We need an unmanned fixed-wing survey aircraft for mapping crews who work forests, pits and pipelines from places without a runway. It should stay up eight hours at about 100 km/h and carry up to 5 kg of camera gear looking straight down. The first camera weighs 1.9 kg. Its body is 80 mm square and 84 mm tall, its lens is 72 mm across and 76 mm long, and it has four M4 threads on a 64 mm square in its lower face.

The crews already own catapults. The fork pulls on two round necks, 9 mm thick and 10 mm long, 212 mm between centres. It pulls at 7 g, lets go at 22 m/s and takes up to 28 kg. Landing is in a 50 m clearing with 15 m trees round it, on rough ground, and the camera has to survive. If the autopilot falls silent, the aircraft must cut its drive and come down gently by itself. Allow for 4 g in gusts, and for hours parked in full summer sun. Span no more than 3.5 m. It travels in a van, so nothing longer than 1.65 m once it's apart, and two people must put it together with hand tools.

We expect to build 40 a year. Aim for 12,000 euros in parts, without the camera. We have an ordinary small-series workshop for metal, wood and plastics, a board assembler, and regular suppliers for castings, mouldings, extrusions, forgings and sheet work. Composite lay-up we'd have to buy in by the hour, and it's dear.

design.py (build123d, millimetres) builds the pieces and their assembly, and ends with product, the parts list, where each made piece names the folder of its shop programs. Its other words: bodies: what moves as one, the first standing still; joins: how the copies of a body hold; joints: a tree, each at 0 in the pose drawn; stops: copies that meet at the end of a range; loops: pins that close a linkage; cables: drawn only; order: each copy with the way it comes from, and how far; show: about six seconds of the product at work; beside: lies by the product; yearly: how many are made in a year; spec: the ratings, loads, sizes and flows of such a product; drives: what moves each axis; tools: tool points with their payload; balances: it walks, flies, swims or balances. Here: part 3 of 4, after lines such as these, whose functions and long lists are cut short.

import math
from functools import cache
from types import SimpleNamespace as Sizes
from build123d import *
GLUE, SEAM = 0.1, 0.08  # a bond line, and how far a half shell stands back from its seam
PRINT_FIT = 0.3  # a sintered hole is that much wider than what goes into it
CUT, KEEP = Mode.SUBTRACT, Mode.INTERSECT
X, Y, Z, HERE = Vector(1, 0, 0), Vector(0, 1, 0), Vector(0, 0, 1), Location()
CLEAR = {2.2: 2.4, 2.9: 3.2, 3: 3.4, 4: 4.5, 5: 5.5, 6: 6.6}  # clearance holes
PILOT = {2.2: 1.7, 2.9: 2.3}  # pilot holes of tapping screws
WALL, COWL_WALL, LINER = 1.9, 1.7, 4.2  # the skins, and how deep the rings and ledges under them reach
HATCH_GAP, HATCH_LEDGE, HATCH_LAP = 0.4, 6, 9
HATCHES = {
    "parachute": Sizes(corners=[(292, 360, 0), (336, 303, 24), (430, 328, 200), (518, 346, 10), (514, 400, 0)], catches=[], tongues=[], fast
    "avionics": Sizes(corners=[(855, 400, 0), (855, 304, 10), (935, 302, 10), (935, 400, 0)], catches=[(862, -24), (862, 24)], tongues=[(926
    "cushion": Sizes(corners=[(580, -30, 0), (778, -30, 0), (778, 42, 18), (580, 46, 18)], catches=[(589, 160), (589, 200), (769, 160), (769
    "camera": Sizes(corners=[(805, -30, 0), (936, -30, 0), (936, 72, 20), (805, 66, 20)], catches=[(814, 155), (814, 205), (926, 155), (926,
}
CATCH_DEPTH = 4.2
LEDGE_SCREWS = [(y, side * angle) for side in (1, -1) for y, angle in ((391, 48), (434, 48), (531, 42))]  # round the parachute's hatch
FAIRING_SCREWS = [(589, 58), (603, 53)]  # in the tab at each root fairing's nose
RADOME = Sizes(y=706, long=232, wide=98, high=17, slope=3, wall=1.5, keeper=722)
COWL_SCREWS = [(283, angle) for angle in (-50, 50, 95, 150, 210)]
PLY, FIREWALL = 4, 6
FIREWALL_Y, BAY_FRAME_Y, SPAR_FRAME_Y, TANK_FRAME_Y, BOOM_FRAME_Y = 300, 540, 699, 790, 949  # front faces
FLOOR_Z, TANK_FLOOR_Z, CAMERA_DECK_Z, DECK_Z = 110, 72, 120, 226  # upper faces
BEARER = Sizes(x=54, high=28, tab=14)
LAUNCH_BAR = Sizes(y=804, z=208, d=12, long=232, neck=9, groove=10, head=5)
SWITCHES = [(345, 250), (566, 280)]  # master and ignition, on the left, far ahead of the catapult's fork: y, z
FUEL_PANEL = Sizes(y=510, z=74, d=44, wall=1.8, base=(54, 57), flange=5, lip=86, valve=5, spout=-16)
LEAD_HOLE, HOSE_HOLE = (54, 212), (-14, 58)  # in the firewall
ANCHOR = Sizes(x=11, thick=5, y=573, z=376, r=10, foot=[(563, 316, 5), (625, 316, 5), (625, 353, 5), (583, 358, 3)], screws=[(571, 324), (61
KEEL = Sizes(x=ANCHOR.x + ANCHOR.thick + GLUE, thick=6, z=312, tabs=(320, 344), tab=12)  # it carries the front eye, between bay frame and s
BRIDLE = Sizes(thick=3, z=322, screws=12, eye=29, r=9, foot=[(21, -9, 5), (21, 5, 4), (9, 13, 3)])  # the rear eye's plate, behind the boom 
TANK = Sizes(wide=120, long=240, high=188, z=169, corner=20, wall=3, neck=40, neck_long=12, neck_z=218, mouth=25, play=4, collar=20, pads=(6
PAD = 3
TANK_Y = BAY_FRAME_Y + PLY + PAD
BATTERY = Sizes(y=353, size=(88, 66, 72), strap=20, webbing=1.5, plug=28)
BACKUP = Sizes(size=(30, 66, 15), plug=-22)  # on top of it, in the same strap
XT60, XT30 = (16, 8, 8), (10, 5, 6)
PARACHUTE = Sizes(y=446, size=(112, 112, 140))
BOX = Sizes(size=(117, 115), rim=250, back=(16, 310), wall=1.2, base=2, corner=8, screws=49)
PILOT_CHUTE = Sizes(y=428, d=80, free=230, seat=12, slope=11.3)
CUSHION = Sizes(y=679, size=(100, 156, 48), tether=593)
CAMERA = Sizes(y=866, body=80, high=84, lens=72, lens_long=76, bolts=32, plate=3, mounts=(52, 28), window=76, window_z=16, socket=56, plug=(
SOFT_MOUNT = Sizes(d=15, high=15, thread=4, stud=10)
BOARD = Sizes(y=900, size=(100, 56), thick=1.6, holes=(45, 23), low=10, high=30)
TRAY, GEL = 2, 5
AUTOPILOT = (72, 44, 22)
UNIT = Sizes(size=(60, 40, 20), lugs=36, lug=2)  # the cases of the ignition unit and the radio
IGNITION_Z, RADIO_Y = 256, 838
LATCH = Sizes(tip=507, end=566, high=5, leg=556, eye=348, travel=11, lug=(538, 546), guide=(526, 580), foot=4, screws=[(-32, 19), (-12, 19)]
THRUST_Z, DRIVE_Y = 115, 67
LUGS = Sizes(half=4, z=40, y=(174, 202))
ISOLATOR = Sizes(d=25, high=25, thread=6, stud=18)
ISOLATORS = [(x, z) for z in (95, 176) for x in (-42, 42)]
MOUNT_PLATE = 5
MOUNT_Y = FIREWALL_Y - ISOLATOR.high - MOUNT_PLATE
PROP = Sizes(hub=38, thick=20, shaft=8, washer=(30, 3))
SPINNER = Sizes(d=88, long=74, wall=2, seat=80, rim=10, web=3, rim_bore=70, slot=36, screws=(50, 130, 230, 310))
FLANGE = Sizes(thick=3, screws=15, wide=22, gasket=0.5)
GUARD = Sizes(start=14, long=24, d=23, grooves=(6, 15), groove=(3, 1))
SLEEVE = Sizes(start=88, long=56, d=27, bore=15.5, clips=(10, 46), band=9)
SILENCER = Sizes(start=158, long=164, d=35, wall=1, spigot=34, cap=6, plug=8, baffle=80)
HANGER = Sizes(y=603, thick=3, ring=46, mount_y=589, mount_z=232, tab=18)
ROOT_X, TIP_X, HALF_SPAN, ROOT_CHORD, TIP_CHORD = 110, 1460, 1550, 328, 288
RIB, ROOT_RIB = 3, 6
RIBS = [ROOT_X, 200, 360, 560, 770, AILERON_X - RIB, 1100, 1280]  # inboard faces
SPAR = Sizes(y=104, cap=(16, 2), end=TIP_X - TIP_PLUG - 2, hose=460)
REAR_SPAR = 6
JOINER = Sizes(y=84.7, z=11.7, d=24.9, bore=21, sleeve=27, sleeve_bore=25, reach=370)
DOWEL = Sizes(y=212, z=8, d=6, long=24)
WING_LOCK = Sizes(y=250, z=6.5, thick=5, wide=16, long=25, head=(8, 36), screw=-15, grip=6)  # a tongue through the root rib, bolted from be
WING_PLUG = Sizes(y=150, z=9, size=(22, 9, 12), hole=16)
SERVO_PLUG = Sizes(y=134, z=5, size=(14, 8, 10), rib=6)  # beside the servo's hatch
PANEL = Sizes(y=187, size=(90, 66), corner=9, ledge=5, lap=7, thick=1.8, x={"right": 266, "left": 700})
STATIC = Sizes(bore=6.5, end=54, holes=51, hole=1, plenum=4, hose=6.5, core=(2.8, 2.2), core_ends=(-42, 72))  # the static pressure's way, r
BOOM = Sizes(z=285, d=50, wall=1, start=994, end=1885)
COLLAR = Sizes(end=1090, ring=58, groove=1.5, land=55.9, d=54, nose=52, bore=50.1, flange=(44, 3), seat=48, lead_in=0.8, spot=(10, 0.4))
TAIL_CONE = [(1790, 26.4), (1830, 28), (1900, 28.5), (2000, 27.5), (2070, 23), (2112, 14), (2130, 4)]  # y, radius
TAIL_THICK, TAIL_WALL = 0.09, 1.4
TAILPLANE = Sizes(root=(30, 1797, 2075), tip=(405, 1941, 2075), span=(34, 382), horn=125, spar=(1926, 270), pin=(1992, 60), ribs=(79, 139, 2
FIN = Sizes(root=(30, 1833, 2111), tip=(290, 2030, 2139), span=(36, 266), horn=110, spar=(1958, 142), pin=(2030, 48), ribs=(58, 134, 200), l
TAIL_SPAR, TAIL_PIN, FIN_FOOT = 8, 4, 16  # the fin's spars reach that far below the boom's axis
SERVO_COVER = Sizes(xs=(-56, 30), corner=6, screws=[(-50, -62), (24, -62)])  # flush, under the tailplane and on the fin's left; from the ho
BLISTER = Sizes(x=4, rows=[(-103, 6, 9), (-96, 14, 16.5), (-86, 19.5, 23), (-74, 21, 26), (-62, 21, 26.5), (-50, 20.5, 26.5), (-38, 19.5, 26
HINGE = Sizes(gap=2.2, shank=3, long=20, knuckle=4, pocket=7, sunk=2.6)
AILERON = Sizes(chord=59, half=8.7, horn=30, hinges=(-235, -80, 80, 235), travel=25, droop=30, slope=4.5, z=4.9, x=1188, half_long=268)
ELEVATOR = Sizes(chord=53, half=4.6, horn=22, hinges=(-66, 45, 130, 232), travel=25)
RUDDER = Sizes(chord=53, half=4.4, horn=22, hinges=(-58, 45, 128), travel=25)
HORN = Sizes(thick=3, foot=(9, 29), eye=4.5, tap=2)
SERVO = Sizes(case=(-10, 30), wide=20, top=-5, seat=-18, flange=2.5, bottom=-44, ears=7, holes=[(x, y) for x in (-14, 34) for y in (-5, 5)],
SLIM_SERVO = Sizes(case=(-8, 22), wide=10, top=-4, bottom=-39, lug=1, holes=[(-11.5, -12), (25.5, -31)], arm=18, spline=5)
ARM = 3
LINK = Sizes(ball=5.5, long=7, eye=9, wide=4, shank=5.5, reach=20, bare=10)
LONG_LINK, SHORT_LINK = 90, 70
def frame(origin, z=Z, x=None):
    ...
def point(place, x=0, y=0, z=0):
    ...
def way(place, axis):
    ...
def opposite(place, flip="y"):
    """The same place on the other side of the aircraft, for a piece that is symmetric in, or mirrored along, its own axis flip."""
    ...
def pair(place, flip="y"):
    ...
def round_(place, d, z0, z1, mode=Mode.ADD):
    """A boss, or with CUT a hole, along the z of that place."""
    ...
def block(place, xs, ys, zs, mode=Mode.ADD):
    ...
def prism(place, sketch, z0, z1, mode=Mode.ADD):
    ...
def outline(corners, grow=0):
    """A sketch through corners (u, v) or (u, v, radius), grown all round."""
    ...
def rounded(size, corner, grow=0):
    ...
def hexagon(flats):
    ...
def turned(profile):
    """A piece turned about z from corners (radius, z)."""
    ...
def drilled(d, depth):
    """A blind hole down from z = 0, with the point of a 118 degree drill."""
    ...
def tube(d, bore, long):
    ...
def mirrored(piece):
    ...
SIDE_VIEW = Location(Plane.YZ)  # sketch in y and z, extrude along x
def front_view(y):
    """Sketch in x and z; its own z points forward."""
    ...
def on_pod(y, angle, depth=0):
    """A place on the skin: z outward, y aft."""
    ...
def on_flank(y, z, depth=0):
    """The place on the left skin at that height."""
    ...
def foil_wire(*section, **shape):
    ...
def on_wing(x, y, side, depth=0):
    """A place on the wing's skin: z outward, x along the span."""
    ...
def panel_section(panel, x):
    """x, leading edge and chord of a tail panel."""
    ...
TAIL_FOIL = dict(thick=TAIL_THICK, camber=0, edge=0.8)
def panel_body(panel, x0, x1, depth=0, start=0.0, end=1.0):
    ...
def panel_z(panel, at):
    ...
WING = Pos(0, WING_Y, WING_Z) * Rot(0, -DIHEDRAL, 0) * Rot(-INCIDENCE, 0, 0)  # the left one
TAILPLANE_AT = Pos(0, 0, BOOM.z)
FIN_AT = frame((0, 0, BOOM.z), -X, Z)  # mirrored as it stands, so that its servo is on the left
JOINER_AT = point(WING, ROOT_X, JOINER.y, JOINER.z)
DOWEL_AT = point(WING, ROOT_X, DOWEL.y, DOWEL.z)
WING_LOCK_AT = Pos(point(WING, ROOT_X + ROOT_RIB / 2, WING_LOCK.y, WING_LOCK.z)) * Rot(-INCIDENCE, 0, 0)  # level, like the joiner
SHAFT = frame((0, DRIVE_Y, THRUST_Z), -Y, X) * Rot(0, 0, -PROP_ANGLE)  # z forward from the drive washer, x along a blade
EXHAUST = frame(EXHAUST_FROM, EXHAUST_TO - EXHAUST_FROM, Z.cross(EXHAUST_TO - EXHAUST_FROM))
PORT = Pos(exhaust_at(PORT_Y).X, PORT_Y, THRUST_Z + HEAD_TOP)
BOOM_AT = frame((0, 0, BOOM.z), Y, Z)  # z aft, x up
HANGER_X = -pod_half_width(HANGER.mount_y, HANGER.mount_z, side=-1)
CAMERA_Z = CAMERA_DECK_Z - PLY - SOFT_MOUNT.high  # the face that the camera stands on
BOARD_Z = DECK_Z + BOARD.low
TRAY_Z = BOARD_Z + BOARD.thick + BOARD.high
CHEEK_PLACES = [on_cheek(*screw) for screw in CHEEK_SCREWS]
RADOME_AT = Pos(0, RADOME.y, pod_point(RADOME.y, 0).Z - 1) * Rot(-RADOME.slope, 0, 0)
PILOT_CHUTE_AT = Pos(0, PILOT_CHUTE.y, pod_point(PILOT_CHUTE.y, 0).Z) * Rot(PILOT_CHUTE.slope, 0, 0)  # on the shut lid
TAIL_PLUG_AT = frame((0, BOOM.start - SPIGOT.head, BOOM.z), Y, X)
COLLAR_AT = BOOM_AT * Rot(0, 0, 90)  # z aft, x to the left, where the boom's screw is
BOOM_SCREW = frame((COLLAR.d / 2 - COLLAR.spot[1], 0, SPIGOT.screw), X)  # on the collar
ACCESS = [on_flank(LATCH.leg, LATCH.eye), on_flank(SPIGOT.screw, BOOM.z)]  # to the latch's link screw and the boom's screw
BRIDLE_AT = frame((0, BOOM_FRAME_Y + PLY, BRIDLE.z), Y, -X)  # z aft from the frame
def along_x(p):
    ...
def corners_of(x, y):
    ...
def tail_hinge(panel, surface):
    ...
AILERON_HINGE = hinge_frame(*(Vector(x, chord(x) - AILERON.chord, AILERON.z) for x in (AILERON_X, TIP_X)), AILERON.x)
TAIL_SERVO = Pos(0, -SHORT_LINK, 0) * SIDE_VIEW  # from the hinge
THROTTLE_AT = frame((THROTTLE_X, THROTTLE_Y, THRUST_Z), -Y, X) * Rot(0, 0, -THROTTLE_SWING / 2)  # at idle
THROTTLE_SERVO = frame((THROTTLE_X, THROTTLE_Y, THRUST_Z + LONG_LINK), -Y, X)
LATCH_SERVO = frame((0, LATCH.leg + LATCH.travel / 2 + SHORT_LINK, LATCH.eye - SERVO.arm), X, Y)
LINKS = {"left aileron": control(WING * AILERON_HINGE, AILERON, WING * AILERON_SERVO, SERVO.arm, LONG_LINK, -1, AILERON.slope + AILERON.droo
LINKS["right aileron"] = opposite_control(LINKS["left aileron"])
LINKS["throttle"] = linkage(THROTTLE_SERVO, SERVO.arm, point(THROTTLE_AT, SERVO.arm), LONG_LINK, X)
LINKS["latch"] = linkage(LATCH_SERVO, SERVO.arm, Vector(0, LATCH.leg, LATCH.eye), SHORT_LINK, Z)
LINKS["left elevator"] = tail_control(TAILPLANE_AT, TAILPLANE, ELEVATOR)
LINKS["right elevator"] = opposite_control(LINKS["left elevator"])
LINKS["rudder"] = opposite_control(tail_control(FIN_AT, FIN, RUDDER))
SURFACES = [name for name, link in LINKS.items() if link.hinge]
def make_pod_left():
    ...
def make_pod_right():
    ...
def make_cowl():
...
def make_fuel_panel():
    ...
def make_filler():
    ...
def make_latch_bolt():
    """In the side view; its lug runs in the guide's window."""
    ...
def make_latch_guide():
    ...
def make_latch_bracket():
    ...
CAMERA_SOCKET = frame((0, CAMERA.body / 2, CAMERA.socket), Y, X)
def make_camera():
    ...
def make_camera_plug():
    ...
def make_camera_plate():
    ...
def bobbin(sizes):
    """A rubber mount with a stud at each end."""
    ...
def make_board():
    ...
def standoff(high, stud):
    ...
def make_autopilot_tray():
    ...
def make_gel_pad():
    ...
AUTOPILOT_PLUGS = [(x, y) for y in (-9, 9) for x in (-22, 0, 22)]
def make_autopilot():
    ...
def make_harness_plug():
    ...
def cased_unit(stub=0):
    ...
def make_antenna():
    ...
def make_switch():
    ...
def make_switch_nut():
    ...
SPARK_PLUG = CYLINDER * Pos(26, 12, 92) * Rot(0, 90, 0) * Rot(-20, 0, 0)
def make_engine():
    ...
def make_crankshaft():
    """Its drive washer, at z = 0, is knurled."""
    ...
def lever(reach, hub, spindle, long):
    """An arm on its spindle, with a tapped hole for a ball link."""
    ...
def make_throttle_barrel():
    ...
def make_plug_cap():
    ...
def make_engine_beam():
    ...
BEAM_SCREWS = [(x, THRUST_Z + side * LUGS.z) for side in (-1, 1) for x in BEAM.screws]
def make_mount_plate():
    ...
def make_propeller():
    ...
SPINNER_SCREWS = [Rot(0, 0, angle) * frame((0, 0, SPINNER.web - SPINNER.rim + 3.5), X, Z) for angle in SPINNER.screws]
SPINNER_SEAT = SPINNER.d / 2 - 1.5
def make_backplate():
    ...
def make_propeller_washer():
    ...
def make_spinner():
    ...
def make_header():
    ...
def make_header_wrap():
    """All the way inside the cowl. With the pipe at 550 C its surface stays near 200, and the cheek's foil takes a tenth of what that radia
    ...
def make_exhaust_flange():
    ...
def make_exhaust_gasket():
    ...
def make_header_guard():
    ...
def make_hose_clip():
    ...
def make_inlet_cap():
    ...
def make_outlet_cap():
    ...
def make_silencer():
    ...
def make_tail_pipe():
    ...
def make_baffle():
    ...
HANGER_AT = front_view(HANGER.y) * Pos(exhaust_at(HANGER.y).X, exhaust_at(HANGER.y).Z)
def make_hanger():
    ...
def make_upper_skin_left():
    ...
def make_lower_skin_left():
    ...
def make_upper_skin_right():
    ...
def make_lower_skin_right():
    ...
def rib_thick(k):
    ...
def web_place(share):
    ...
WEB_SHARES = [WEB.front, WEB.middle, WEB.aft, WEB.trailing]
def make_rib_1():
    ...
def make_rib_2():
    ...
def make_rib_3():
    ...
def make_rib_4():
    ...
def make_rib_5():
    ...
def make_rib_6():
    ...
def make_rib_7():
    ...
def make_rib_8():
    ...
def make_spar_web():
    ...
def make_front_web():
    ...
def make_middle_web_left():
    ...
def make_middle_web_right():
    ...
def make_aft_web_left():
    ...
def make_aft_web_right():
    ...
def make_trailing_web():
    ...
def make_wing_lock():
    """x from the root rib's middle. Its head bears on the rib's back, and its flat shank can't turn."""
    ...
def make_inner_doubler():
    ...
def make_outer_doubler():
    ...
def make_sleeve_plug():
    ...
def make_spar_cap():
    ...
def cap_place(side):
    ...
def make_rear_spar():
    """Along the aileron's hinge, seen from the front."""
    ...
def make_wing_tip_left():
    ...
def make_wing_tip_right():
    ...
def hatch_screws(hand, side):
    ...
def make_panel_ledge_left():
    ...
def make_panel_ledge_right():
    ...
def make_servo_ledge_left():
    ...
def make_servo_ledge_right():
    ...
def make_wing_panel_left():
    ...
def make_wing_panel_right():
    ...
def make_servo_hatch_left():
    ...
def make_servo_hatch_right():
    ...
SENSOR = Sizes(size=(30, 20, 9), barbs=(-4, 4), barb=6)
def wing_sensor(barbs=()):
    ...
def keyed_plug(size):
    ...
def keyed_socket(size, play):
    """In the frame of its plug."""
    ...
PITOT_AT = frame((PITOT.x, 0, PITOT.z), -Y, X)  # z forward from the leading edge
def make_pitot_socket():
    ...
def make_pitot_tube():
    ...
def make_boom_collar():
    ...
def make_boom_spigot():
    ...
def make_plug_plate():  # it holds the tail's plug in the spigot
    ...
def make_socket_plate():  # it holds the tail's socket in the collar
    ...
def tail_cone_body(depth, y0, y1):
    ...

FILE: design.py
def make_tail_cone():
    roots = [(TAILPLANE_AT, TAILPLANE), (TAILPLANE_AT * Rot(0, 180, 0), TAILPLANE), (FIN_AT, FIN)]
    with BuildPart() as room:
        add(tail_cone_body(1.6, BOOM.end + 2, TAIL_CONE[-1][0] - 8))
        for at, panel in roots[::2]:
            for (y, _), d in ((panel.spar, TAIL_SPAR), (panel.pin, TAIL_PIN)):
                round_(at * Pos(0, y) * SIDE_VIEW, d + 3, -40, 40, CUT)
    with BuildPart() as part:
        add(tail_cone_body(0, TAIL_CONE[0][0], TAIL_CONE[-1][0]))
        for at, panel in roots:
            x, nose, long = panel_section(panel, panel.root[0] - GLUE)
            stub = [foil_wire(x, nose, long, **TAIL_FOIL), foil_wire(13, nose - 4, long + 2, depth=-2, **TAIL_FOIL)]
            add(Solid.make_loft(stub, True).moved(at))
        add(room.part, mode=CUT)
        round_(BOOM_AT, BOOM.d + PRINT_FIT, TAIL_CONE[0][0], BOOM.end, CUT)
        round_(BOOM_AT, BOOM.d - 4, BOOM.end, BOOM.end + 4, CUT)
        for at, panel in roots:
            round_(at * Pos(0, panel.lead) * SIDE_VIEW, 8, 0, 40, CUT)
            for (y, _), d in ((panel.spar, TAIL_SPAR), (panel.pin, TAIL_PIN)):
                round_(at * Pos(0, y) * SIDE_VIEW, d + PRINT_FIT, -FIN_FOOT if panel is FIN else -1, 40, CUT)
    return part.part


def cover_screws(panel, surface):
    """Their places on a tail servo's cover: z outward."""
    skin = lambda p: Vector(p.X, p.Y, panel.side * panel_z(panel, p))
    spots = [point(tail_hinge(panel, surface), x, y) for x, y in SERVO_COVER.screws]
    return [frame(skin(p), (skin(p + X) - skin(p - X)).cross(skin(p + Y) - skin(p - Y)) * panel.side) for p in spots]


def servo_posts(panel, surface):
    """Under the lugs of a tail servo: z toward its cover."""
    return [tail_hinge(panel, surface) * TAIL_SERVO * Pos(x, 0, z) * Rot(-90 * panel.side, 0, 0) for x, z in SLIM_SERVO.holes]


def under_skin(panel, depth):
    """The panel round its servo, that deep under the skin."""
    return panel_body(panel, panel.horn - 80, panel.horn + 55, depth, 0.08, 0.85)


def cover_prism(panel, surface, grow, mode=Mode.ADD):
    (x0, x1), (y0, y1) = SERVO_COVER.xs, panel.cover
    prism(tail_hinge(panel, surface) * Pos((x0 + x1) / 2, (y0 + y1) / 2), rounded((x1 - x0, y1 - y0), SERVO_COVER.corner, grow), *sorted((0, 30 * panel.side)), mode)


def blister(panel, surface):
    def arches(rows, depth):
        with BuildPart() as body:
            for y, wide, high in rows:
                with BuildSketch(Plane.XZ.offset(-y)):
                    with Locations((BLISTER.x, 0)):
                        SlotOverall(2 * (high - depth), wide - 2 * depth, rotation=90)
            loft()
        return body.part.moved(tail_hinge(panel, surface))

    end, *mouth = BLISTER.rows[-1]
    with BuildPart() as part:
        add(arches(BLISTER.rows, 0))
        add(arches([*BLISTER.rows[1:-1], (end + 1, *mouth)], TAIL_WALL), mode=CUT)
        block(tail_hinge(panel, surface), (-30, 30), (-150, 0), (-40, 2), CUT)
        add(under_skin(panel, TAIL_WALL / 2), mode=CUT)
    return part.part


def tail_panel(panel, surface):
    hinge, root, tip = tail_hinge(panel, surface), panel.root[0], panel.tip[0]
    with BuildPart() as opening:  # the servo's; its cover lies on the ribs and on its screws' posts
        cover_prism(panel, surface, 0)
        add(under_skin(panel, TAIL_WALL + GLUE), mode=CUT)
    with BuildPart() as room:
        add(panel_body(panel, root + 2, panel.span[1] - 4, TAIL_WALL, 0.02, 0.85))
        block(hinge, (-400, 400), (-HINGE.gap - 2, 200), (-30, 30), CUT)
        for x in panel.ribs:
            block(HERE, (x - 0.5, x + 0.5), (1700, 2200), (-30, 30), CUT)
        for x in panel.ribs:  # a way through each rib, for the powder and the servo's lead
            _, nose, long = panel_section(panel, x)
            y = nose + long * 0.45 if x > panel.spar[1] else panel.lead if x < panel.horn else panel.pin[0]
            round_(Pos(0, y) * SIDE_VIEW, 8, x - 1, x + 1)
        round_(Pos(0, panel.pin[0]) * SIDE_VIEW, TAIL_PIN + 3, root, panel.pin[1] + 2, CUT)
        for x in surface.hinges:
            round_(hinge * Pos(x, 0) * Rot(90, 0, 0), HINGE.shank + 3, 0, HINGE.long + 2, CUT)
        for place in servo_posts(panel, surface):
            round_(place, 6, -20, -SLIM_SERVO.lug, CUT)
        for place in cover_screws(panel, surface):
            round_(place, 6, -30, 0, CUT)
    with BuildPart() as part:
        sections = [foil_wire(*panel_section(panel, x), **TAIL_FOIL) for x in (root, tip - 16)]
        for back, inset, share in ((8, 2, 0.86), (3, 6, 0.6), (0, 14, 0.25)):
            x, nose, long = panel_section(panel, tip - back)
            sections.append(foil_wire(x, nose + inset / 2, long - inset * 1.5, **TAIL_FOIL | dict(thick=TAIL_THICK * share)))
        add(Solid.make_loft(sections, True))
        add(room.part, mode=CUT)
        block(hinge, (-400, surface_ends(panel, surface)[1] + 1.5), (-HINGE.gap, 200), (-30, 30), CUT)
        add(opening.part, mode=CUT)
        if panel.side < 0:  # the blister is part of the skin
            block(hinge, *BLISTER.slot, (0, 20), CUT)
            add(blister(panel, surface))
            round_(hinge * TAIL_SERVO * Pos(0, SLIM_SERVO.arm), BLISTER.access, BLISTER.x, 20, CUT)  # the way to the link's screw
        round_(Pos(0, panel.lead) * SIDE_VIEW, 8, root, root + 3, CUT)
        for (y, reach), d in ((panel.spar, TAIL_SPAR), (panel.pin, TAIL_PIN)):
            round_(Pos(0, y) * SIDE_VIEW, d + PRINT_FIT, root, reach + 0.5, CUT)
        for x in surface.hinges:
            round_(hinge * Pos(x, 0) * Rot(90, 0, 0), HINGE.shank + PRINT_FIT, 0, HINGE.long + 0.5, CUT)
        for place in servo_posts(panel, surface):
            round_(place, PILOT[2.2], -6.2, 0, CUT)
        for place in cover_screws(panel, surface):
            round_(place, PILOT[2.2], -8, 0, CUT)
    return part.part


@cache
def make_tailplane_left():
    return tail_panel(TAILPLANE, ELEVATOR)


def make_tailplane_right():
    return mirrored(make_tailplane_left())


def make_fin():
    return mirrored(tail_panel(FIN, RUDDER))


def servo_cover(panel, surface):
    with BuildPart() as part:
        add(under_skin(panel, 0))
        cover_prism(panel, surface, -HATCH_GAP, KEEP)
        add(under_skin(panel, TAIL_WALL), mode=CUT)
        if panel.side > 0:
            across, (front, _) = BLISTER.slot
            block(tail_hinge(panel, surface), across, (front, 0), (0, 20), CUT)  # open aft, so the cover goes on over the pushrod
            add(blister(panel, surface))
        for place in cover_screws(panel, surface):
            round_(place, CLEAR[2.2], -4, 1, CUT)
    return part.part


@cache
def make_servo_cover_left():
    return servo_cover(TAILPLANE, ELEVATOR)


def make_servo_cover_right():
    return mirrored(make_servo_cover_left())


def make_fin_servo_cover():
    return mirrored(servo_cover(FIN, RUDDER))


# ======================================================================== control surfaces and linkages


def surface_ends(panel, surface):
    """Along the hinge, from the horn."""
    stretch = 1 / way(tail_hinge(panel, surface), X).X
    lean = surface.chord * math.sqrt(stretch**2 - 1)
    return (panel.span[0] - panel.horn) * stretch + lean, (panel.span[1] - panel.horn) * stretch


SURFACE_ENDS = {"aileron": (-AILERON.half_long, AILERON.half_long), "elevator": surface_ends(TAILPLANE, ELEVATOR), "rudder": surface_ends(FIN, RUDDER)}


def surface_section(surface):
    """A bevelled strip: y aft from the hinge, z."""
    upper = [(0, 0.8), (surface.half * 0.55, surface.half), (surface.chord, 0.9)]
    return [(y, -z) for y, z in upper] + upper[::-1]


def control_surface(surface, ends):
    with BuildPart() as part:
        prism(SIDE_VIEW, outline(surface_section(surface)), *ends)
        with BuildSketch():
            with Locations((0, sum(HORN.foot) / 2)):
                SlotCenterToCenter(HORN.foot[1] - HORN.foot[0], HORN.thick + 2 * GLUE, rotation=90)
        extrude(amount=20, both=True, mode=CUT)
        for x in surface.hinges:
            with Locations(Pos(x, 0) * Rot(90, 0, 0)):
                add(drilled(HINGE.pocket, HINGE.sunk), mode=CUT)
            round_(Pos(x, 0) * Rot(-90, 0, 0), HINGE.shank + GLUE, 0, HINGE.long + 1, CUT)
    return part.part


def make_aileron():
    return control_surface(AILERON, SURFACE_ENDS["aileron"])


def make_elevator():
    return control_surface(ELEVATOR, SURFACE_ENDS["elevator"])


def make_rudder():
    return control_surface(RUDDER, SURFACE_ENDS["rudder"])


def horn(surface):
    """x aft from the hinge, y out of the surface; its foot fills the slot."""
    (y0, top), (y1, edge) = surface_section(surface)[4:2:-1]
    half = lambda y: top + (edge - top) * (y - y0) / (y1 - y0)
    front, back = HORN.foot
    with BuildPart() as part:
        with BuildSketch():
            Polygon((front, 0.3 - half(front)), (back, 0.3 - half(back)), (back, half(back) + 1), (3.2, surface.horn + 3.1), (-3.7, surface.horn - 2.5), (front, half(front) + 1), align=None)
            with Locations((0, surface.horn)):
                Circle(HORN.eye)
                Circle(HORN.tap / 2, mode=CUT)
        extrude(amount=HORN.thick / 2, both=True)
    return part.part


def make_aileron_horn():
    return horn(AILERON)


def make_tail_horn():
    return horn(RUDDER)


def make_hinge_fork():
    with BuildPart() as part:
        round_(Rot(90, 0, 0), HINGE.shank, 0, HINGE.long)
        round_(SIDE_VIEW, HINGE.knuckle, -2.2, 2.2)
        round_(SIDE_VIEW, HINGE.knuckle + 0.2, -0.8, 0.8, CUT)
        round_(SIDE_VIEW, 1.2, -2.2, 2.2)
    return part.part


def make_hinge_eye():
    with BuildPart() as part:
        round_(Rot(-90, 0, 0), HINGE.shank, 2.2, HINGE.long)
        block(HERE, (-0.75, 0.75), (0, 3), (-1, 1))
        round_(SIDE_VIEW, HINGE.knuckle, -0.75, 0.75)
        round_(SIDE_VIEW, 1.25, -1, 1, CUT)
    return part.part


def make_servo():
    s = SERVO
    with BuildPart() as part:
        prism(Pos(sum(s.case) / 2, 0), rounded((s.case[1] - s.case[0], s.wide), 1.5), s.bottom, s.top - 3)
        round_(HERE, s.wide - 4, s.top - 3, s.top)
        block(HERE, (s.case[0] - s.ears, s.case[1] + s.ears), (-9, 9), (s.seat, s.seat + s.flange))
        for x, y in s.holes:
            round_(Pos(x, y), CLEAR[2.9], s.seat, s.seat + s.flange, CUT)
        round_(HERE, s.spline + GLUE, s.top - 9, s.top, CUT)
    return part.part


def make_servo_arm():
    return lever(SERVO.arm, 11, SERVO.spline, SERVO.top - 9 + GLUE)


def make_slim_servo():
    s = SLIM_SERVO
    with BuildPart() as part:
        prism(Pos(sum(s.case) / 2, 0), rounded((s.case[1] - s.case[0], s.wide), 1), s.bottom, s.top)
        for x, z in s.holes:
            block(Pos(x, 0, z), (-3.6, 3.6), (-s.lug, s.lug), (-4, 4))
            round_(Pos(x, 0, z) * Rot(90, 0, 0), CLEAR[2.2], -s.lug, s.lug, CUT)
        round_(HERE, s.spline + GLUE, s.top - 8, s.top, CUT)
    return part.part


def make_slim_servo_arm():
    return lever(SLIM_SERVO.arm, 9, SLIM_SERVO.spline, SLIM_SERVO.top - 8 + GLUE)


def make_link_socket():
    with BuildPart() as part:
        round_(HERE, LINK.eye, -LINK.wide / 2, LINK.wide / 2)
        round_(SIDE_VIEW, LINK.wide - 0.4, 0, LINK.reach)
        round_(SIDE_VIEW, LINK.shank, 6, LINK.reach)
        round_(HERE, LINK.ball + 0.05, -LINK.wide, LINK.wide, CUT)
        round_(SIDE_VIEW, 3, 8, LINK.reach, CUT)
    return part.part


def make_lock_nut():
    with BuildPart() as part:
        prism(HERE, hexagon(5.5), 0, 2.4)
        round_(HERE, 3, 0, 2.4, CUT)
    return part.part


def make_link_ball():
    r, end, neck = LINK.ball / 2, LINK.long / 2, LINK.wide / 2 + 0.05
    return turned([(1.05, -end), (r + 0.4, -end), (r + 0.4, -neck), (r, -neck), (r, neck), (r + 0.4, neck), (r + 0.4, end), (1.05, end)])


# ======================================================================== standard parts


def button_screw(d, long):
    """ISO 7380."""
    head, high = 1.9 * d, 0.55 * d
    with BuildPart() as part:
        add(turned([(0, -long), (d / 2, -long), (d / 2, 0), (head / 2, 0), (head / 2, high * 0.2), (head * 0.38, high * 0.7), (head * 0.22, high), (0, high)]))
        prism(HERE, hexagon({4: 2.5, 5: 3}[d]), high * 0.4, high, CUT)
    return part.part


def screw(d, long, head, high):
    """A socket screw, ISO 4762; its origin is under the head."""
    with BuildPart() as part:
        round_(HERE, head, 0, high)
        chamfer(part.faces().sort_by(Axis.Z)[-1].edges(), d / 10)
        round_(HERE, d, -long, 0)
        prism(HERE, hexagon({2: 1.5, 3: 2.5, 4: 3, 5: 4}[d]), high * 0.45, high, CUT)
    return part.part


def cap_screw(d, long):
    return screw(d, long, {2: 3.8, 3: 5.5, 4: 7, 5: 8.5}[d], d)


def pan_screw(d, long, head, high, point_long=0):
    with BuildPart() as part:
        tip = [(0.1 * d, -long), (d / 2, point_long - long)] if point_long else [(d / 2, -long)]
        add(turned([(0, -long), *tip, (d / 2, 0), (head / 2, 0), (head / 2, high * 0.5), (head * 0.33, high), (0, high)]))
        for angle in (0, 90):
            block(Rot(0, 0, angle), (-d / 2, d / 2), (-0.3, 0.3), (high * 0.4, high), CUT)
    return part.part


def nut(d):
    """With a nylon insert, ISO 10511."""
    flats, high, whole = {3: (5.5, 2.4, 4), 4: (7, 3.2, 5), 5: (8, 4.7, 6.2), 6: (10, 5.2, 7), 8: (13, 6.8, 9.2)}[d]
    with BuildPart() as part:
        prism(HERE, hexagon(flats), 0, high)
        round_(HERE, flats * 0.9, high, whole)
        round_(HERE, d, 0, whole, CUT)
    return part.part


WASHER = {4: (9, 4.3, 0.8), 5: (10, 5.3, 1), 6: (12, 6.4, 1.6)}  # ISO 7089


def pin(d, z0, z1):
    with BuildPart() as part:
        round_(HERE, d, z0, z1)
        chamfer(part.edges().filter_by(GeomType.CIRCLE), min(d / 10, abs(z1 - z0) / 15))
    return part.part

# ======================================================================== places of the copies

WINGS = dict(left=WING, right=opposite(WING, "x"))  # for the mirrored pieces
HANDS = list(WINGS)
FIN_PLACE = opposite(FIN_AT, "x")
FIREWALL_BACK = front_view(FIREWALL_Y + FIREWALL)
STOPPER_AT = front_view(TANK_Y - TANK.neck_long) * Pos(0, TANK.neck_z)
CLUNK_AT = frame((0, TANK_Y + TANK.long - 30, TANK.z - TANK.high / 2 + TANK.wall + 7.3), -Y)
AUTOPILOT_AT = Pos(0, BOARD.y, TRAY_Z + TRAY + GEL)
RIB_PLACES = [pair(WING * Pos(x + rib_thick(k) / 2, 0, 0) * SIDE_VIEW, "z") for k, x in enumerate(RIBS)]
SENSORS = [WING * on_wing(PANEL.x["left"], PANEL.y, 1, 14), opposite(WING * on_wing(PANEL.x["right"], PANEL.y, 1, 14))]
WING_PLUG_AT = WING * Pos(ROOT_X, WING_PLUG.y, WING_PLUG.z) * SIDE_VIEW
SERVO_PLUGS = pair(WING * Pos(RIBS[SERVO_PLUG.rib] + RIB + 5, SERVO_PLUG.y, SERVO_PLUG.z) * SIDE_VIEW)
WING_BOLTS = pair(WING_LOCK_AT * Pos(WING_LOCK.screw, 0, -WING_LOCK.thick / 2 - WING_LOCK.grip) * Rot(180, 0, 0))
WEB_PLACES = [pair(WING * web_place(share), "z") for share in WEB_SHARES]
BIG_SERVOS = [LINKS[name] for name in ("left aileron", "right aileron", "throttle", "latch")]
TAIL_SERVOS = [LINKS[name] for name in ("left elevator", "right elevator", "rudder")]
TURNED_OVER = Rot(180, 0, 0)

LID_TURN, COVER_TURN = Rot(0, 180, 0) * Rot(-PILOT_CHUTE.slope, 0, 0), Rot(1.4, 0, 0)
LID_SPOT, COVER_SPOT = (420, 900), (240, 990)


def flat_frame(y, thick=PLY):
    return front_view(y + thick / 2)


def on_hand(hand, place):
    return WING * place if hand == "left" else opposite(WING * place)


def hatch_catches(name, depth):
    return [on_pod(y, angle, depth) for y, angle in HATCHES[name].catches]


def lying(piece, turn, x, y):
    """A cover on the ground."""
    box = (turn * piece).bounding_box()
    return Pos(x - box.center().X, y - box.center().Y, -box.min.Z) * turn


# Studs that end in a washer and a nut: the faces that the washers lie on, z outward
M4_SEATS = [frame((HANGER_X + WALL + GLUE, HANGER.mount_y, HANGER.mount_z), X), *[Pos(x, y, CAMERA_DECK_Z) for x, y in CAMERA_MOUNTS]]
M4_NUTS = [*[seat * Pos(0, 0, WASHER[4][2]) for seat in M4_SEATS], *[Pos(x, y, CAMERA_Z - CAMERA.plate) * TURNED_OVER for x, y in CAMERA_MOUNTS],
           frame((HANGER_X - SOFT_MOUNT.high - HANGER.thick, HANGER.mount_y, HANGER.mount_z), -X)]
M5_SEATS = [*[front_view(BOOM_FRAME_Y) * Pos(side * BRIDLE.screws, BRIDLE.z) for side in (-1, 1)], *[along_x(Vector(0, y, z)) * Pos(0, 0, KEEL.x + KEEL.thick) for y, z in ANCHOR.screws]]
M5_HEADS = [seat * Pos(0, 0, WASHER[5][2]) for seat in M5_SEATS]
FILLER_AT = FUEL_AXIS * Pos(0, FUEL_PANEL.valve, FUEL_PANEL.base[1])
M6_SEATS = [*[FIREWALL_BACK * Pos(x, z) * TURNED_OVER for x, z in ISOLATORS], FUEL_AXIS * Pos(0, FUEL_PANEL.valve, FUEL_PANEL.base[0]) * TURNED_OVER]
M6_NUTS = [*[seat * Pos(0, 0, WASHER[6][2]) for seat in M6_SEATS], *[front_view(MOUNT_Y) * Pos(x, z) for x, z in ISOLATORS]]
IGNITION_AT, RADIO_AT = front_view(FIREWALL_Y) * Pos(0, IGNITION_Z), Pos(0, RADIO_Y, DECK_Z)
# Screws with a nut: where the head lies, and how much they clamp
M3_BOLTS = [
    *[(IGNITION_AT * Pos(x, 0, UNIT.lug), UNIT.lug + FIREWALL) for x in (-UNIT.lugs, UNIT.lugs)],
    *[(RADIO_AT * Pos(x, 0, -PLY) * TURNED_OVER, PLY + UNIT.lug) for x in (-UNIT.lugs, UNIT.lugs)],
    *[(front_view(SPAR_FRAME_Y - LATCH.foot) * Pos(x, LATCH_SERVO.position.Z + dz), LATCH.foot + PLY) for x, dz in LATCH.screws],
]
M3_NUTS = [*[head * Pos(0, 0, -grip) * TURNED_OVER for head, grip in M3_BOLTS], *[Pos(x, y, DECK_Z - PLY) * TURNED_OVER for x, y in BOARD_POSTS]]
BATTERY_PLUG_AT = Pos(BATTERY.plug, BATTERY.y, FLOOR_Z + BATTERY.size[2])
BACKUP_AT = Pos(0, BATTERY.y, FLOOR_Z + BATTERY.size[2])
CUSHION_AT = Pos(0, CUSHION.y, TANK_FLOOR_Z - PLY - CUSHION.size[2])
CAMERA_AT = Pos(0, CAMERA.y, CAMERA_Z)
PACK_TOP = FLOOR_Z + BOX.base + PARACHUTE.size[2]
SWITCH_PLACES = [on_flank(*p) for p in SWITCHES]
LEDGE_SCREW_PLACES = [on_pod(*p) for p in LEDGE_SCREWS]
FAIRING_SCREW_PLACES = [on_pod(y, side * angle, -1.2) for side in (1, -1) for y, angle in FAIRING_SCREWS]
DOUBLERS = pair(WING * front_view(SPAR.y - RIB / 2 - GLUE - PLY / 2), "z")
SMALL_SCREWS = [
    *[on_hand(hand, place * Pos(0, 0, -0.5)) for hand in HANDS for side in (1, -1) for place in hatch_screws(hand, side)],
    *[place for at, panel, surface, sides in ((TAILPLANE_AT, TAILPLANE, ELEVATOR, slice(0, 2)), (FIN_AT, FIN, RUDDER, slice(1, 2)))
      for k in range(2)[sides] for place in [pair(at * p)[k] for p in [*[post * Pos(0, 0, SLIM_SERVO.lug) for post in servo_posts(panel, surface)], *cover_screws(panel, surface)]]],
    *CHEEK_PLACES,
]
SERVO_SCREWS = [LINKS[name].servo * Pos(x, y, SERVO.seat + SERVO.flange) for name in ("left aileron", "right aileron", "latch") for x, y in SERVO.holes]

if __name__ == "__main__":
    parachute_lid, avionics_cover = make_parachute_lid(), make_avionics_cover()
    lid_place, cover_place = lying(parachute_lid, LID_TURN, *LID_SPOT), lying(avionics_cover, COVER_TURN, *COVER_SPOT)
    magnets = [*hatch_catches("cushion", CATCH_DEPTH + 3), *hatch_catches("cushion", CATCH_DEPTH), *hatch_catches("avionics", CATCH_DEPTH + 3), *[cover_place * p for p in hatch_catches("avionics", CATCH_DEPTH)]]

    def copies(piece, places):
        return [place * piece for place in places]

    assembly = Compound(children=[
        HERE * make_pod_right(),  # Pod half right-1
        HERE * make_pod_left(),  # Pod half left-1
        HERE * make_cowl(),  # Cowl-1
        HERE * make_cheek_liner(),  # Cheek liner-1
        HERE * make_trough_liner(),  # Trough liner-1
        HERE * make_nose_ring(),  # Nose ring-1
        COLLAR_AT * make_boom_collar(),  # Boom collar-1
        HERE * make_radome(),  # Radome-1
        HERE * make_root_fairing_left(),  # Root fairing left-1
        HERE * make_root_fairing_right(),  # Root fairing right-1
        HERE * make_fairing_backer_left(),  # Fairing backer left-1
        HERE * make_fairing_backer_right(),  # Fairing backer right-1
        HERE * make_parachute_ledge(),  # Parachute ledge-1
        HERE * make_avionics_ledge(),  # Avionics ledge-1
        HERE * make_cushion_ledge(),  # Cushion ledge-1
        HERE * make_camera_ledge(),  # Camera ledge-1
        lid_place * parachute_lid,  # Parachute lid-1
        lid_place * PILOT_CHUTE_AT * Pos(0, 0, -PILOT_CHUTE.seat) * make_pilot_chute(),  # Pilot chute-1
        cover_place * avionics_cover,  # Avionics cover-1
        HERE * make_cushion_door(),  # Cushion door-1
        HERE * make_camera_cover(),  # Camera cover-1
        Pos(0, CAMERA.y, CAMERA.window_z) * make_window(),  # Camera window-1
        *copies(pin(8, 0, 3), magnets),  # Magnet
        *copies(pan_screw(2.9, 9.5, 5.5, 2.4, 2.3), [*[on_pod(*p) for p in COWL_SCREWS], *hatch_catches("camera", 2)]),  # Cover screw
        *copies(pan_screw(2.2, 6.5, 4.2, 1.8, 1.8), LEDGE_SCREW_PLACES),  # Skin screw
        *copies(pan_screw(2.2, 9.5, 4.2, 1.8, 1.8), FAIRING_SCREW_PLACES),  # Fairing screw
        *copies(make_blanking_plug(), ACCESS),  # Blanking plug
        flat_frame(FIREWALL_Y, FIREWALL) * make_firewall(),  # Firewall-1
        flat_frame(BAY_FRAME_Y) * make_bay_frame(),  # Bay frame-1
        flat_frame(SPAR_FRAME_Y) * make_spar_frame(),  # Spar frame-1
        flat_frame(TANK_FRAME_Y) * make_tank_frame(),  # Tank frame-1
        flat_frame(BOOM_FRAME_Y) * make_boom_frame(),  # Boom frame-1
        Pos(0, 0, FLOOR_Z - PLY / 2) * make_bay_floor(),  # Bay floor-1
        Pos(0, 0, TANK_FLOOR_Z - PLY / 2) * make_tank_floor(),  # Tank floor-1
        Pos(KEEL.x + KEEL.thick / 2, 0, 0) * SIDE_VIEW * make_keel(),  # Keel-1
        Pos(0, 0, CAMERA_DECK_Z - PLY / 2) * make_camera_deck(),  # Camera deck-1
        Pos(0, 0, DECK_Z - PLY / 2) * make_avionics_deck(),  # Avionics deck-1
        *copies(make_deck_bearer(), pair(Pos(BEARER.x, 0, 0) * SIDE_VIEW, "z")),  # Deck bearer
        along_x(Vector(0, LAUNCH_BAR.y, LAUNCH_BAR.z)) * make_launch_bar(),  # Launch bar-1
        Pos(0, TANK_Y, TANK.z) * make_tank(),  # Tank-1
        *copies(make_tank_pad(), [*[flat_frame(y, PAD) * Pos(0, TANK.z) for y in (TANK_Y - PAD, TANK_Y + TANK.long)], *[Pos(0, y, TANK_FLOOR_Z + PAD / 2) for y in TANK.pads]]),  # Tank pad
        flat_frame(SPAR_FRAME_Y) * Pos(0, TANK.z) * make_tank_collar(),  # Tank collar-1
        STOPPER_AT * make_tank_stopper(),  # Tank stopper-1
        CLUNK_AT * make_clunk(),  # Fuel pick-up-1
        HERE * make_fuel_panel(),  # Fuel panel-1
        FILLER_AT * make_filler(),  # Fuel filler-1
        *copies(make_grommet(), [flat_frame(FIREWALL_Y, FIREWALL) * Pos(*hole) for hole in (LEAD_HOLE, HOSE_HOLE)]),  # Grommet
        BRIDLE_AT * Pos(0, 0, BRIDLE.thick / 2) * make_bridle_plate(),  # Bridle plate-1
        Pos(ANCHOR.x + ANCHOR.thick / 2, 0, 0) * SIDE_VIEW * make_bridle_anchor(),  # Bridle anchor-1
        *copies(button_screw(5, 16), M5_HEADS[:2]),  # Bridle screw
        *copies(cap_screw(5, 12), M5_HEADS[2:]),  # Anchor screw
        HERE * make_parachute_box(),  # Parachute box-1
        *copies(button_screw(4, 8), [Pos(x, y, FLOOR_Z + BOX.base) for x, y in BOX_SCREWS]),  # Box screw
        *copies(make_tee_nut(), [Pos(x, y, FLOOR_Z - PLY) for x, y in BOX_SCREWS]),  # Tee nut
        Pos(0, PARACHUTE.y, FLOOR_Z + BOX.base) * make_parachute(),  # Parachute-1
        CUSHION_AT * make_cushion(),  # Landing cushion-1
        SIDE_VIEW * make_latch_bolt(),  # Latch bolt-1
        HERE * make_latch_guide(),  # Latch guide-1
        LATCH_SERVO * make_latch_bracket(),  # Latch bracket-1
        Pos(0, BATTERY.y, FLOOR_Z) * make_battery(),  # Battery-1
        BATTERY_PLUG_AT * battery_plug(XT60),  # Battery plug-1
        BACKUP_AT * make_backup_battery(),  # Backup battery-1
        BACKUP_AT * BACKUP_SOCKET * battery_plug(XT30),  # Backup plug-1
        Pos(0, BATTERY.y, FLOOR_Z + (BATTERY.size[2] + BACKUP.size[2] - PLY) / 2) * make_battery_strap(),  # Battery strap-1
        CAMERA_AT * make_camera(),  # Camera-1
        CAMERA_AT * CAMERA_SOCKET * make_camera_plug(),  # Camera plug-1
        Pos(0, CAMERA.y, CAMERA_Z - CAMERA.plate / 2) * make_camera_plate(),  # Camera plate-1
        *copies(cap_screw(4, 10), [Pos(x, CAMERA.y + y, CAMERA_Z - CAMERA.plate) * TURNED_OVER for x, y in corners_of(CAMERA.bolts, CAMERA.bolts)]),  # Camera screw
        *copies(bobbin(SOFT_MOUNT), [frame((HANGER_X, HANGER.mount_y, HANGER.mount_z), -X), *[Pos(x, y, CAMERA_Z) for x, y in CAMERA_MOUNTS]]),  # Soft mount
        Pos(0, BOARD.y, BOARD_Z) * make_board(),  # Power board-1
        *copies(standoff(BOARD.low, 10), [Pos(x, y, DECK_Z) for x, y in BOARD_POSTS]),  # Short standoff
        *copies(standoff(BOARD.high, 7), [Pos(x, y, BOARD_Z + BOARD.thick) for x, y in BOARD_POSTS]),  # Long standoff
        Pos(0, BOARD.y, TRAY_Z + TRAY / 2) * make_autopilot_tray(),  # Autopilot tray-1
        *copies(cap_screw(3, 8), [*[Pos(x, y, TRAY_Z + TRAY) for x, y in BOARD_POSTS], *[THROTTLE_SERVO * Pos(x, y, SERVO.seat + SERVO.flange) for x, y in SERVO.holes]]),  # Screw M3x8
        *copies(make_gel_pad(), [Pos(x, BOARD.y + y, TRAY_Z + TRAY) for x, y in corners_of(27, 14)]),  # Gel pad
        AUTOPILOT_AT * make_autopilot(),  # Autopilot-1
        *copies(make_harness_plug(), [*[AUTOPILOT_AT * Pos(x, y, AUTOPILOT[2]) for x, y in AUTOPILOT_PLUGS], CUSHION_AT * BLOWER_SOCKET]),  # Harness plug
        RADIO_AT * cased_unit(70),  # Radio-1
        IGNITION_AT * cased_unit(),  # Ignition unit-1
        *copies(cap_screw(3, 12), [head for head, _ in M3_BOLTS]),  # Screw M3x12
        RADOME_AT * Pos(0, 0, RADOME.high - 14) * make_antenna(),  # GNSS antenna-1
        *copies(make_switch(), [place * Pos(0, 0, -WALL - 0.15) for place in SWITCH_PLACES]),  # Switch
        *copies(make_switch_nut(), SWITCH_PLACES),  # Switch nut
        HERE * make_engine(),  # Engine-1
        SHAFT * make_crankshaft(),  # Crankshaft-1
        THROTTLE_AT * make_throttle_barrel(),  # Throttle barrel-1
        SPARK_PLUG * make_plug_cap(),  # Spark plug cap-1
        *copies(make_engine_beam(), [Pos(0, 0, THRUST_Z + side * LUGS.z) for side in (-1, 1)]),  # Engine beam
        flat_frame(MOUNT_Y, MOUNT_PLATE) * make_mount_plate(),  # Mount plate-1
        *copies(cap_screw(4, 20), [frame((-LUGS.half, y, THRUST_Z + side * LUGS.z), -X) for side in (-1, 1) for y in LUGS.y]),  # Engine screw
        *copies(cap_screw(4, 16), [frame((x, MOUNT_Y + MOUNT_PLATE, z), Y) for x, z in BEAM_SCREWS]),  # Beam screw
        *copies(bobbin(ISOLATOR), [front_view(FIREWALL_Y) * Pos(x, z) for x, z in ISOLATORS]),  # Engine isolator
        SHAFT * make_backplate(),  # Spinner backplate-1
        SHAFT * Pos(0, 0, SPINNER.web) * make_propeller(),  # Propeller-1
        SHAFT * Pos(0, 0, SPINNER.web + PROP.thick) * make_propeller_washer(),  # Propeller washer-1
        SHAFT * Pos(0, 0, SPINNER.web + PROP.thick + PROP.washer[1]) * nut(8),  # Propeller nut-1
        SHAFT * make_spinner(),  # Spinner-1
        *copies(pan_screw(3, 8, 5.6, 2.4), [SHAFT * p * Pos(0, 0, SPINNER_SEAT) for p in SPINNER_SCREWS]),  # Spinner screw
        HERE * make_header(),  # Header-1
        HERE * make_header_wrap(),  # Header wrap-1
        PORT * Pos(0, 0, FLANGE.gasket / 2) * make_exhaust_gasket(),  # Exhaust gasket-1
        PORT * Pos(0, 0, FLANGE.gasket + FLANGE.thick / 2) * make_exhaust_flange(),  # Exhaust flange-1
        *copies(cap_screw(4, 10), [PORT * Pos(side * FLANGE.screws, 0, FLANGE.gasket + FLANGE.thick) for side in (-1, 1)]),  # Flange screw
        EXHAUST * Pos(0, 0, GUARD.start) * make_header_guard(),  # Header guard-1
        EXHAUST * Pos(0, 0, SLEEVE.start) * tube(SLEEVE.d, SLEEVE.bore, SLEEVE.long),  # Exhaust sleeve-1
        *copies(make_hose_clip(), [EXHAUST * Pos(0, 0, SLEEVE.start + z) * Rot(0, 0, -50) for z in SLEEVE.clips]),  # Hose clip
        EXHAUST * Pos(0, 0, SILENCER.start) * make_inlet_cap(),  # Inlet cap-1
        EXHAUST * Pos(0, 0, SILENCER.start) * make_silencer(),  # Silencer-1
        EXHAUST * Pos(0, 0, SILENCER.start + SILENCER.baffle) * make_baffle(),  # Baffle-1
        EXHAUST * Pos(0, 0, SILENCER.start + SILENCER.long) * make_outlet_cap(),  # Outlet cap-1
        EXHAUST * Pos(0, 0, SILENCER.start + SILENCER.long - SILENCER.plug) * make_tail_pipe(),  # Tail pipe-1
        HANGER_AT * make_hanger(),  # Exhaust hanger-1
        along_x(JOINER_AT) * Pos(0, 0, 0.5 - ROOT_X) * tube(JOINER.sleeve, JOINER.sleeve_bore, 2 * ROOT_X - 1),  # Pod sleeve-1
        along_x(JOINER_AT) * Pos(0, 0, -JOINER.reach) * tube(JOINER.d, JOINER.bore, 2 * JOINER.reach),  # Wing joiner-1
        *copies(tube(JOINER.sleeve, JOINER.sleeve_bore, JOINER.reach - ROOT_X + 4), pair(along_x(JOINER_AT) * Pos(0, 0, JOINER_AT.X + 0.4))),  # Wing sleeve
        *copies(make_sleeve_plug(), pair(along_x(JOINER_AT) * Pos(0, 0, JOINER.reach + 0.5 + RIB / 2))),  # Sleeve plug
        WINGS["left"] * make_upper_skin_left(),  # Upper skin left-1
        WINGS["left"] * make_lower_skin_left(),  # Lower skin left-1
        WINGS["right"] * make_upper_skin_right(),  # Upper skin right-1
        WINGS["right"] * make_lower_skin_right(),  # Lower skin right-1
        *copies(make_rib_1(), RIB_PLACES[0]),  # Root rib
        *copies(make_rib_2(), RIB_PLACES[1]),  # Rib B
        *copies(make_rib_3(), RIB_PLACES[2]),  # Rib C
        *copies(make_rib_4(), RIB_PLACES[3]),  # Rib D
        *copies(make_rib_5(), RIB_PLACES[4]),  # Rib E
        *copies(make_rib_6(), RIB_PLACES[5]),  # Rib F
        *copies(make_rib_7(), RIB_PLACES[6]),  # Rib G
        *copies(make_rib_8(), RIB_PLACES[7]),  # Rib H
        *copies(make_spar_web(), pair(WING * front_view(SPAR.y), "z")),  # Spar web
        *copies(make_front_web(), WEB_PLACES[0]),  # Front web
        WEB_PLACES[1][0] * make_middle_web_left(),  # Middle web left-1
        WEB_PLACES[1][1] * make_middle_web_right(),  # Middle web right-1
        WEB_PLACES[2][0] * make_aft_web_left(),  # Aft web left-1
        WEB_PLACES[2][1] * make_aft_web_right(),  # Aft web right-1
        *copies(make_trailing_web(), WEB_PLACES[3]),  # Trailing web
        *copies(make_inner_doubler(), DOUBLERS),  # Inner doubler
        *copies(make_outer_doubler(), DOUBLERS),  # Outer doubler
        *copies(make_spar_cap(), [*pair(WING * cap_place(-1)), *pair(WING * cap_place(1))]),  # Spar cap
        *copies(make_rear_spar(), pair(WING * AILERON_HINGE * front_view(-HINGE.gap - REAR_SPAR / 2), "z")),  # Rear spar
        WINGS["left"] * make_wing_tip_left(),  # Wing tip left-1
        WINGS["right"] * make_wing_tip_right(),  # Wing tip right-1
        WINGS["left"] * make_panel_ledge_left(),  # Panel ledge left-1
        WINGS["right"] * make_panel_ledge_right(),  # Panel ledge right-1
        WINGS["left"] * make_wing_panel_left(),  # Wing panel left-1
        WINGS["right"] * make_wing_panel_right(),  # Wing panel right-1
        WINGS["left"] * make_servo_ledge_left(),  # Servo ledge left-1
        WINGS["right"] * make_servo_ledge_right(),  # Servo ledge right-1
        WINGS["left"] * make_servo_hatch_left(),  # Servo hatch left-1
        WINGS["right"] * make_servo_hatch_right(),  # Servo hatch right-1
        SENSORS[0] * wing_sensor(),  # Magnetometer-1
        SENSORS[1] * wing_sensor(SENSOR.barbs),  # Airspeed sensor-1
        WINGS["right"] * make_pitot_socket(),  # Pitot socket-1
        opposite(WING * PITOT_AT) * make_pitot_tube(),  # Pitot tube-1
        opposite(WING * PITOT_AT) * Pos(0, 0, STATIC.core_ends[0]) * tube(*STATIC.core, STATIC.core_ends[1] - STATIC.core_ends[0]),  # Pitot core-1
        *copies(keyed_plug(WING_PLUG.size), pair(WING_PLUG_AT)),  # Wing plug
        *copies(keyed_socket(WING_PLUG.size, PRINT_FIT), pair(WING_PLUG_AT)),  # Wing socket
        *copies(keyed_plug(SERVO_PLUG.size), SERVO_PLUGS),  # Servo plug
        *copies(keyed_socket(SERVO_PLUG.size, -0.02), SERVO_PLUGS),  # Servo socket
        *copies(pin(DOWEL.d, 0, DOWEL.long), pair(along_x(DOWEL_AT) * Pos(0, 0, ROOT_X - DOWEL.long / 2))),  # Wing dowel
        *copies(make_wing_lock(), pair(WING_LOCK_AT)),  # Wing lock
        *copies(cap_screw(5, 12), WING_BOLTS),  # Wing bolt
        BOOM_AT * Pos(0, 0, BOOM.start) * tube(BOOM.d, BOOM.d - 2 * BOOM.wall, BOOM.end - BOOM.start),  # Boom-1
        COLLAR_AT * Pos(0, 0, BOOM.start) * make_boom_spigot(),  # Boom spigot-1
        TAIL_PLUG_AT * Pos(0, 0, PLY / 2 + 0.5) * make_plug_plate(),  # Plug plate-1
        TAIL_PLUG_AT * Pos(0, 0, -COLLAR.flange[1] - GLUE - PLY / 2) * make_socket_plate(),  # Socket plate-1
        TAIL_PLUG_AT * keyed_plug(WING_PLUG.size),  # Tail plug-1
        TAIL_PLUG_AT * keyed_socket(WING_PLUG.size, PRINT_FIT),  # Tail socket-1
        COLLAR_AT * BOOM_SCREW * cap_screw(5, 8),  # Boom screw-1
        HERE * make_tail_cone(),  # Tail cone-1
        TAILPLANE_AT * make_tailplane_left(),  # Tailplane left-1
        TAILPLANE_AT * make_tailplane_right(),  # Tailplane right-1
        FIN_PLACE * make_fin(),  # Fin-1
        TAILPLANE_AT * Pos(-TAILPLANE.spar[1], TAILPLANE.spar[0]) * SIDE_VIEW * tube(TAIL_SPAR, TAIL_SPAR - 2, 2 * TAILPLANE.spar[1]),  # Tailplane spar-1
        TAILPLANE_AT * Pos(0, TAILPLANE.pin[0]) * SIDE_VIEW * pin(TAIL_PIN, -TAILPLANE.pin[1], TAILPLANE.pin[1]),  # Tailplane pin-1
        Pos(0, FIN.spar[0], BOOM.z - FIN_FOOT) * tube(TAIL_SPAR, TAIL_SPAR - 2, FIN.spar[1] + FIN_FOOT),  # Fin spar-1
        Pos(0, FIN.pin[0], BOOM.z) * pin(TAIL_PIN, -FIN_FOOT, FIN.pin[1]),  # Fin pin-1
        TAILPLANE_AT * make_servo_cover_left(),  # Servo cover left-1
        TAILPLANE_AT * make_servo_cover_right(),  # Servo cover right-1
        FIN_PLACE * make_fin_servo_cover(),  # Fin servo cover-1
        *copies(make_aileron(), [link.surface for link in BIG_SERVOS[:2]]),  # Aileron
        *copies(make_elevator(), [link.surface for link in TAIL_SERVOS[:2]]),  # Elevator
        LINKS["rudder"].surface * make_rudder(),  # Rudder-1
        *copies(make_aileron_horn(), [link.horn for link in BIG_SERVOS[:2]]),  # Aileron horn
        *copies(make_tail_horn(), [link.horn for link in TAIL_SERVOS]),  # Tail horn
        *copies(make_hinge_fork(), [place for name in SURFACES for place in LINKS[name].forks]),  # Hinge fork
        *copies(make_hinge_eye(), [place for name in SURFACES for place in LINKS[name].eyes]),  # Hinge eye
        *copies(make_servo(), [link.servo for link in BIG_SERVOS]),  # Servo
        *copies(make_servo_arm(), [link.arm for link in BIG_SERVOS]),  # Servo arm
        *copies(make_slim_servo(), [link.servo for link in TAIL_SERVOS]),  # Tail servo
        *copies(make_slim_servo_arm(), [link.arm for link in TAIL_SERVOS]),  # Tail servo arm
        *copies(pin(3, 2 * LINK.bare - LONG_LINK, 0), [link.rod for link in BIG_SERVOS[:3]]),  # Long pushrod
        *copies(pin(3, 2 * LINK.bare - SHORT_LINK, 0), [link.rod for link in [LINKS["latch"], *TAIL_SERVOS]]),  # Short pushrod
        *copies(make_link_socket(), [end for link in LINKS.values() for end in link.ends]),  # Link socket
        *copies(make_lock_nut(), [end * Pos(LINK.reach, 0) * SIDE_VIEW for link in LINKS.values() for end in link.ends]),  # Lock nut
        *copies(make_link_ball(), [end for link in LINKS.values() for end in link.ends]),  # Link ball
        *copies(cap_screw(2, 10), [end * Pos(0, 0, LINK.long / 2) for link in LINKS.values() for end in link.ends]),  # Link screw
        *copies(pan_screw(2.9, 9.5, 5.5, 2.4, 2.3), SERVO_SCREWS),  # Servo screw
        *copies(pan_screw(2.2, 6.5, 4.2, 1.8, 1.8), SMALL_SCREWS),  # Small screw
        *copies(nut(3), M3_NUTS),  # Nut M3
        *copies(nut(4), M4_NUTS),  # Nut M4
        *copies(nut(5), [BRIDLE_AT * Pos(side * BRIDLE.screws, 0, BRIDLE.thick) for side in (1, -1)]),  # Nut M5
        *copies(nut(6), M6_NUTS),  # Nut M6
        *copies(tube(*WASHER[4]), M4_SEATS),  # Washer M4
        *copies(tube(*WASHER[5]), M5_SEATS),  # Washer M5
        *copies(tube(*WASHER[6]), M6_SEATS),  # Washer M6
    ])


# ======================================================================== pieces

GREY, DARK = "#c3cbd0 paint", "#26282b paint"  # two-pack paint, which keeps petrol off the shells
RIB_NAMES = ["Root rib", *[f"Rib {letter}" for letter in "BCDEFGH"]]
ENGINE = "four-stroke petrol engine 40 cm3 2.3 kW 6500 rpm with carburettor and Hall sensor"
SERVO_NAME = "digital servo 40 x 20 x 39, 7.4 V, 2 N m at stall, steel gears, with 25 mm arm"
SLIM_SERVO_NAME = "digital wing servo 30 x 10 x 35, 7.4 V, 1.1 N m at stall, steel gears, with 18 mm arm"
LINK_NAME, HINGE_NAME = "ball link M3 with 2 mm ball bore", "pin hinge point 3 mm"


def made(material, finish, *names, **more):
    return {name: {"folder": name.lower().replace(" ", "_"), "material": material, "finish": finish, **more} for name in names}


def handed(*names):
    return [f"{name} {hand}" for name in names for hand in HANDS]


def bought(what, finish, grams=None, **more):
    return {"bought": what, "finish": finish, **({"grams": grams} if grams else {}), **more}


def thread(d, start, end, male=False, pitch=None):
    return {"male": male, "d": d, "pitch": pitch or {2: 0.4, 3: 0.5, 4: 0.7, 5: 0.8, 6: 1, 8: 1.25}[d], "from": list(start), "to": list(end)}


def axial(d, z0, z1, male=False, x=0, y=0, pitch=None):
    return thread(d, (x, y, z0), (x, y, z1), male, pitch)

def studs(sizes):
    return [axial(sizes.thread, 0, -sizes.stud, True), axial(sizes.thread, sizes.high, sizes.high + sizes.stud, True)]


def carbon(what, grams):
    return bought(f"carbon fibre {what}", "#1c1d1f plastic", grams, material="carbon fibre")


PIECES = {
    **made("PC", GREY, *handed("Pod half"), inside="#5c5424 paint"),
    **made("ABS", GREY, *handed("Upper skin", "Lower skin")),
    **made("PA6-GF30", GREY, "Cowl", inside=DARK),
    **made("aluminium 6061-T6", GREY, "Boom collar"),
    **made("PA12", GREY, "Nose ring", "Radome", "Parachute lid", "Avionics cover", "Cushion door", "Camera cover", "Pitot socket", "Tail cone", "Fin", "Fin servo cover",
           *handed("Root fairing", "Wing tip", "Wing panel", "Servo hatch", "Tailplane", "Servo cover")),
    **made("PA12", "#26282b plastic", "Parachute ledge", "Avionics ledge", "Cushion ledge", "Camera ledge", "Latch bracket", *handed("Panel ledge", "Servo ledge", "Fairing backer")),
    **made("PA12", "#9a9ea0 plastic", "Latch guide", "Fuel panel"),
    **made("PA12", "#5c5424 plastic", "Parachute box"),
    **made("PA12", "#34352f paint", "Spinner"),
    **made("plywood", DARK, "Firewall", "Bay frame", "Spar frame", "Tank frame", "Boom frame", "Bay floor", "Camera deck", "Avionics deck", "Deck bearer"),
    **made("plywood", DARK, "Tank floor", "Keel"),
    **made("plywood", "plywood", *RIB_NAMES, "Spar web", "Inner doubler", "Outer doubler", "Sleeve plug", "Plug plate", "Socket plate", "Front web", "Trailing web", *handed("Middle web", "Aft web")),
    **made("plywood", GREY, "Rear spar"),
    **made("spruce", GREY, "Aileron", "Elevator", "Rudder"),
    **made("aluminium 6061-T6", "anodised aluminium", "Mount plate", "Engine beam", "Spinner backplate", "Propeller washer", "Boom spigot", "Latch bolt", "Camera plate", "Bridle plate", "Bridle anchor", "Wing lock"),
    **made("aluminium 6061-T6", "black anodised aluminium", "Aileron horn", "Tail horn", "Pitot tube", "Autopilot tray"),
    **made("aluminium 7075-T6", "anodised aluminium", "Launch bar"),
    **made("stainless steel 304", "stainless steel", "Header", "Exhaust flange", "Baffle"),
    **made("stainless steel 304", "#57504a steel", "Silencer", "Tail pipe", "Exhaust hanger"),
    **made("stainless steel 304", "#9c7a3c steel", "Inlet cap", "Outlet cap"),
    **made("copper", "copper", "Exhaust gasket"),
    **made("HDPE", "#e4e2d6 plastic", "Tank"),
    **made("foam", "#303030 foam", "Tank pad"),
    **made("FR4", "black", "Power board"),
    "Engine": bought(ENGINE, "#3c3d42 paint", 1330, material="aluminium", threads=[thread(4, point(PORT, side * FLANGE.screws), point(PORT, side * FLANGE.screws, 0, -10)) for side in (-1, 1)]),
    "Crankshaft": bought(ENGINE, "steel", 370, material="steel", threads=[axial(8, 18, 39, True)]),
    "Throttle barrel": bought(ENGINE, "steel", 20, material="steel", threads=[axial(2, -ARM / 2, ARM / 2, x=SERVO.arm)]),
    "Spark plug cap": bought("shielded spark plug cap", "#7a1f26 rubber", 15, material="silicone"),
    "Ignition unit": bought("capacitor ignition unit 4 to 14 V 0.6 A", "aluminium", 145),
    "Propeller": bought("carbon propeller 24 x 12, two blades", "#35312f plastic", 175, material="carbon fibre"),  # a cruising propeller: it holds the engine to 4900 rpm on the ground, and lets it reach 6300 in flight
    "Engine isolator": bought("rubber mount 25 x 25 with M6 x 18 studs", "black rubber", 30, threads=studs(ISOLATOR)),
    "Soft mount": bought("rubber mount 15 x 15 with M4 studs", "black rubber", 8, threads=studs(SOFT_MOUNT)),
    "Header guard": bought("woven glass-fibre exhaust tape for 550 C, with locking wire", "#dedad6 fabric", 6, material="glass fibre"),
    "Header wrap": bought("woven glass-fibre exhaust sleeving 16 x 2.5 for 650 C, with locking wire", "#dedad6 fabric", 22, material="glass fibre"),
    "Cheek liner": bought("self-adhesive heat mat 1.5 mm, glass fibre with aluminium foil", "aluminium", 8, material="glass fibre"),
    "Trough liner": bought("self-adhesive heat mat 0.8 mm, glass fibre with aluminium foil", "#78838c aluminium", 20, material="glass fibre"),
    "Exhaust sleeve": bought("silicone exhaust hose 15.5 x 27 x 56", "#b8641e rubber", 25, material="silicone"),
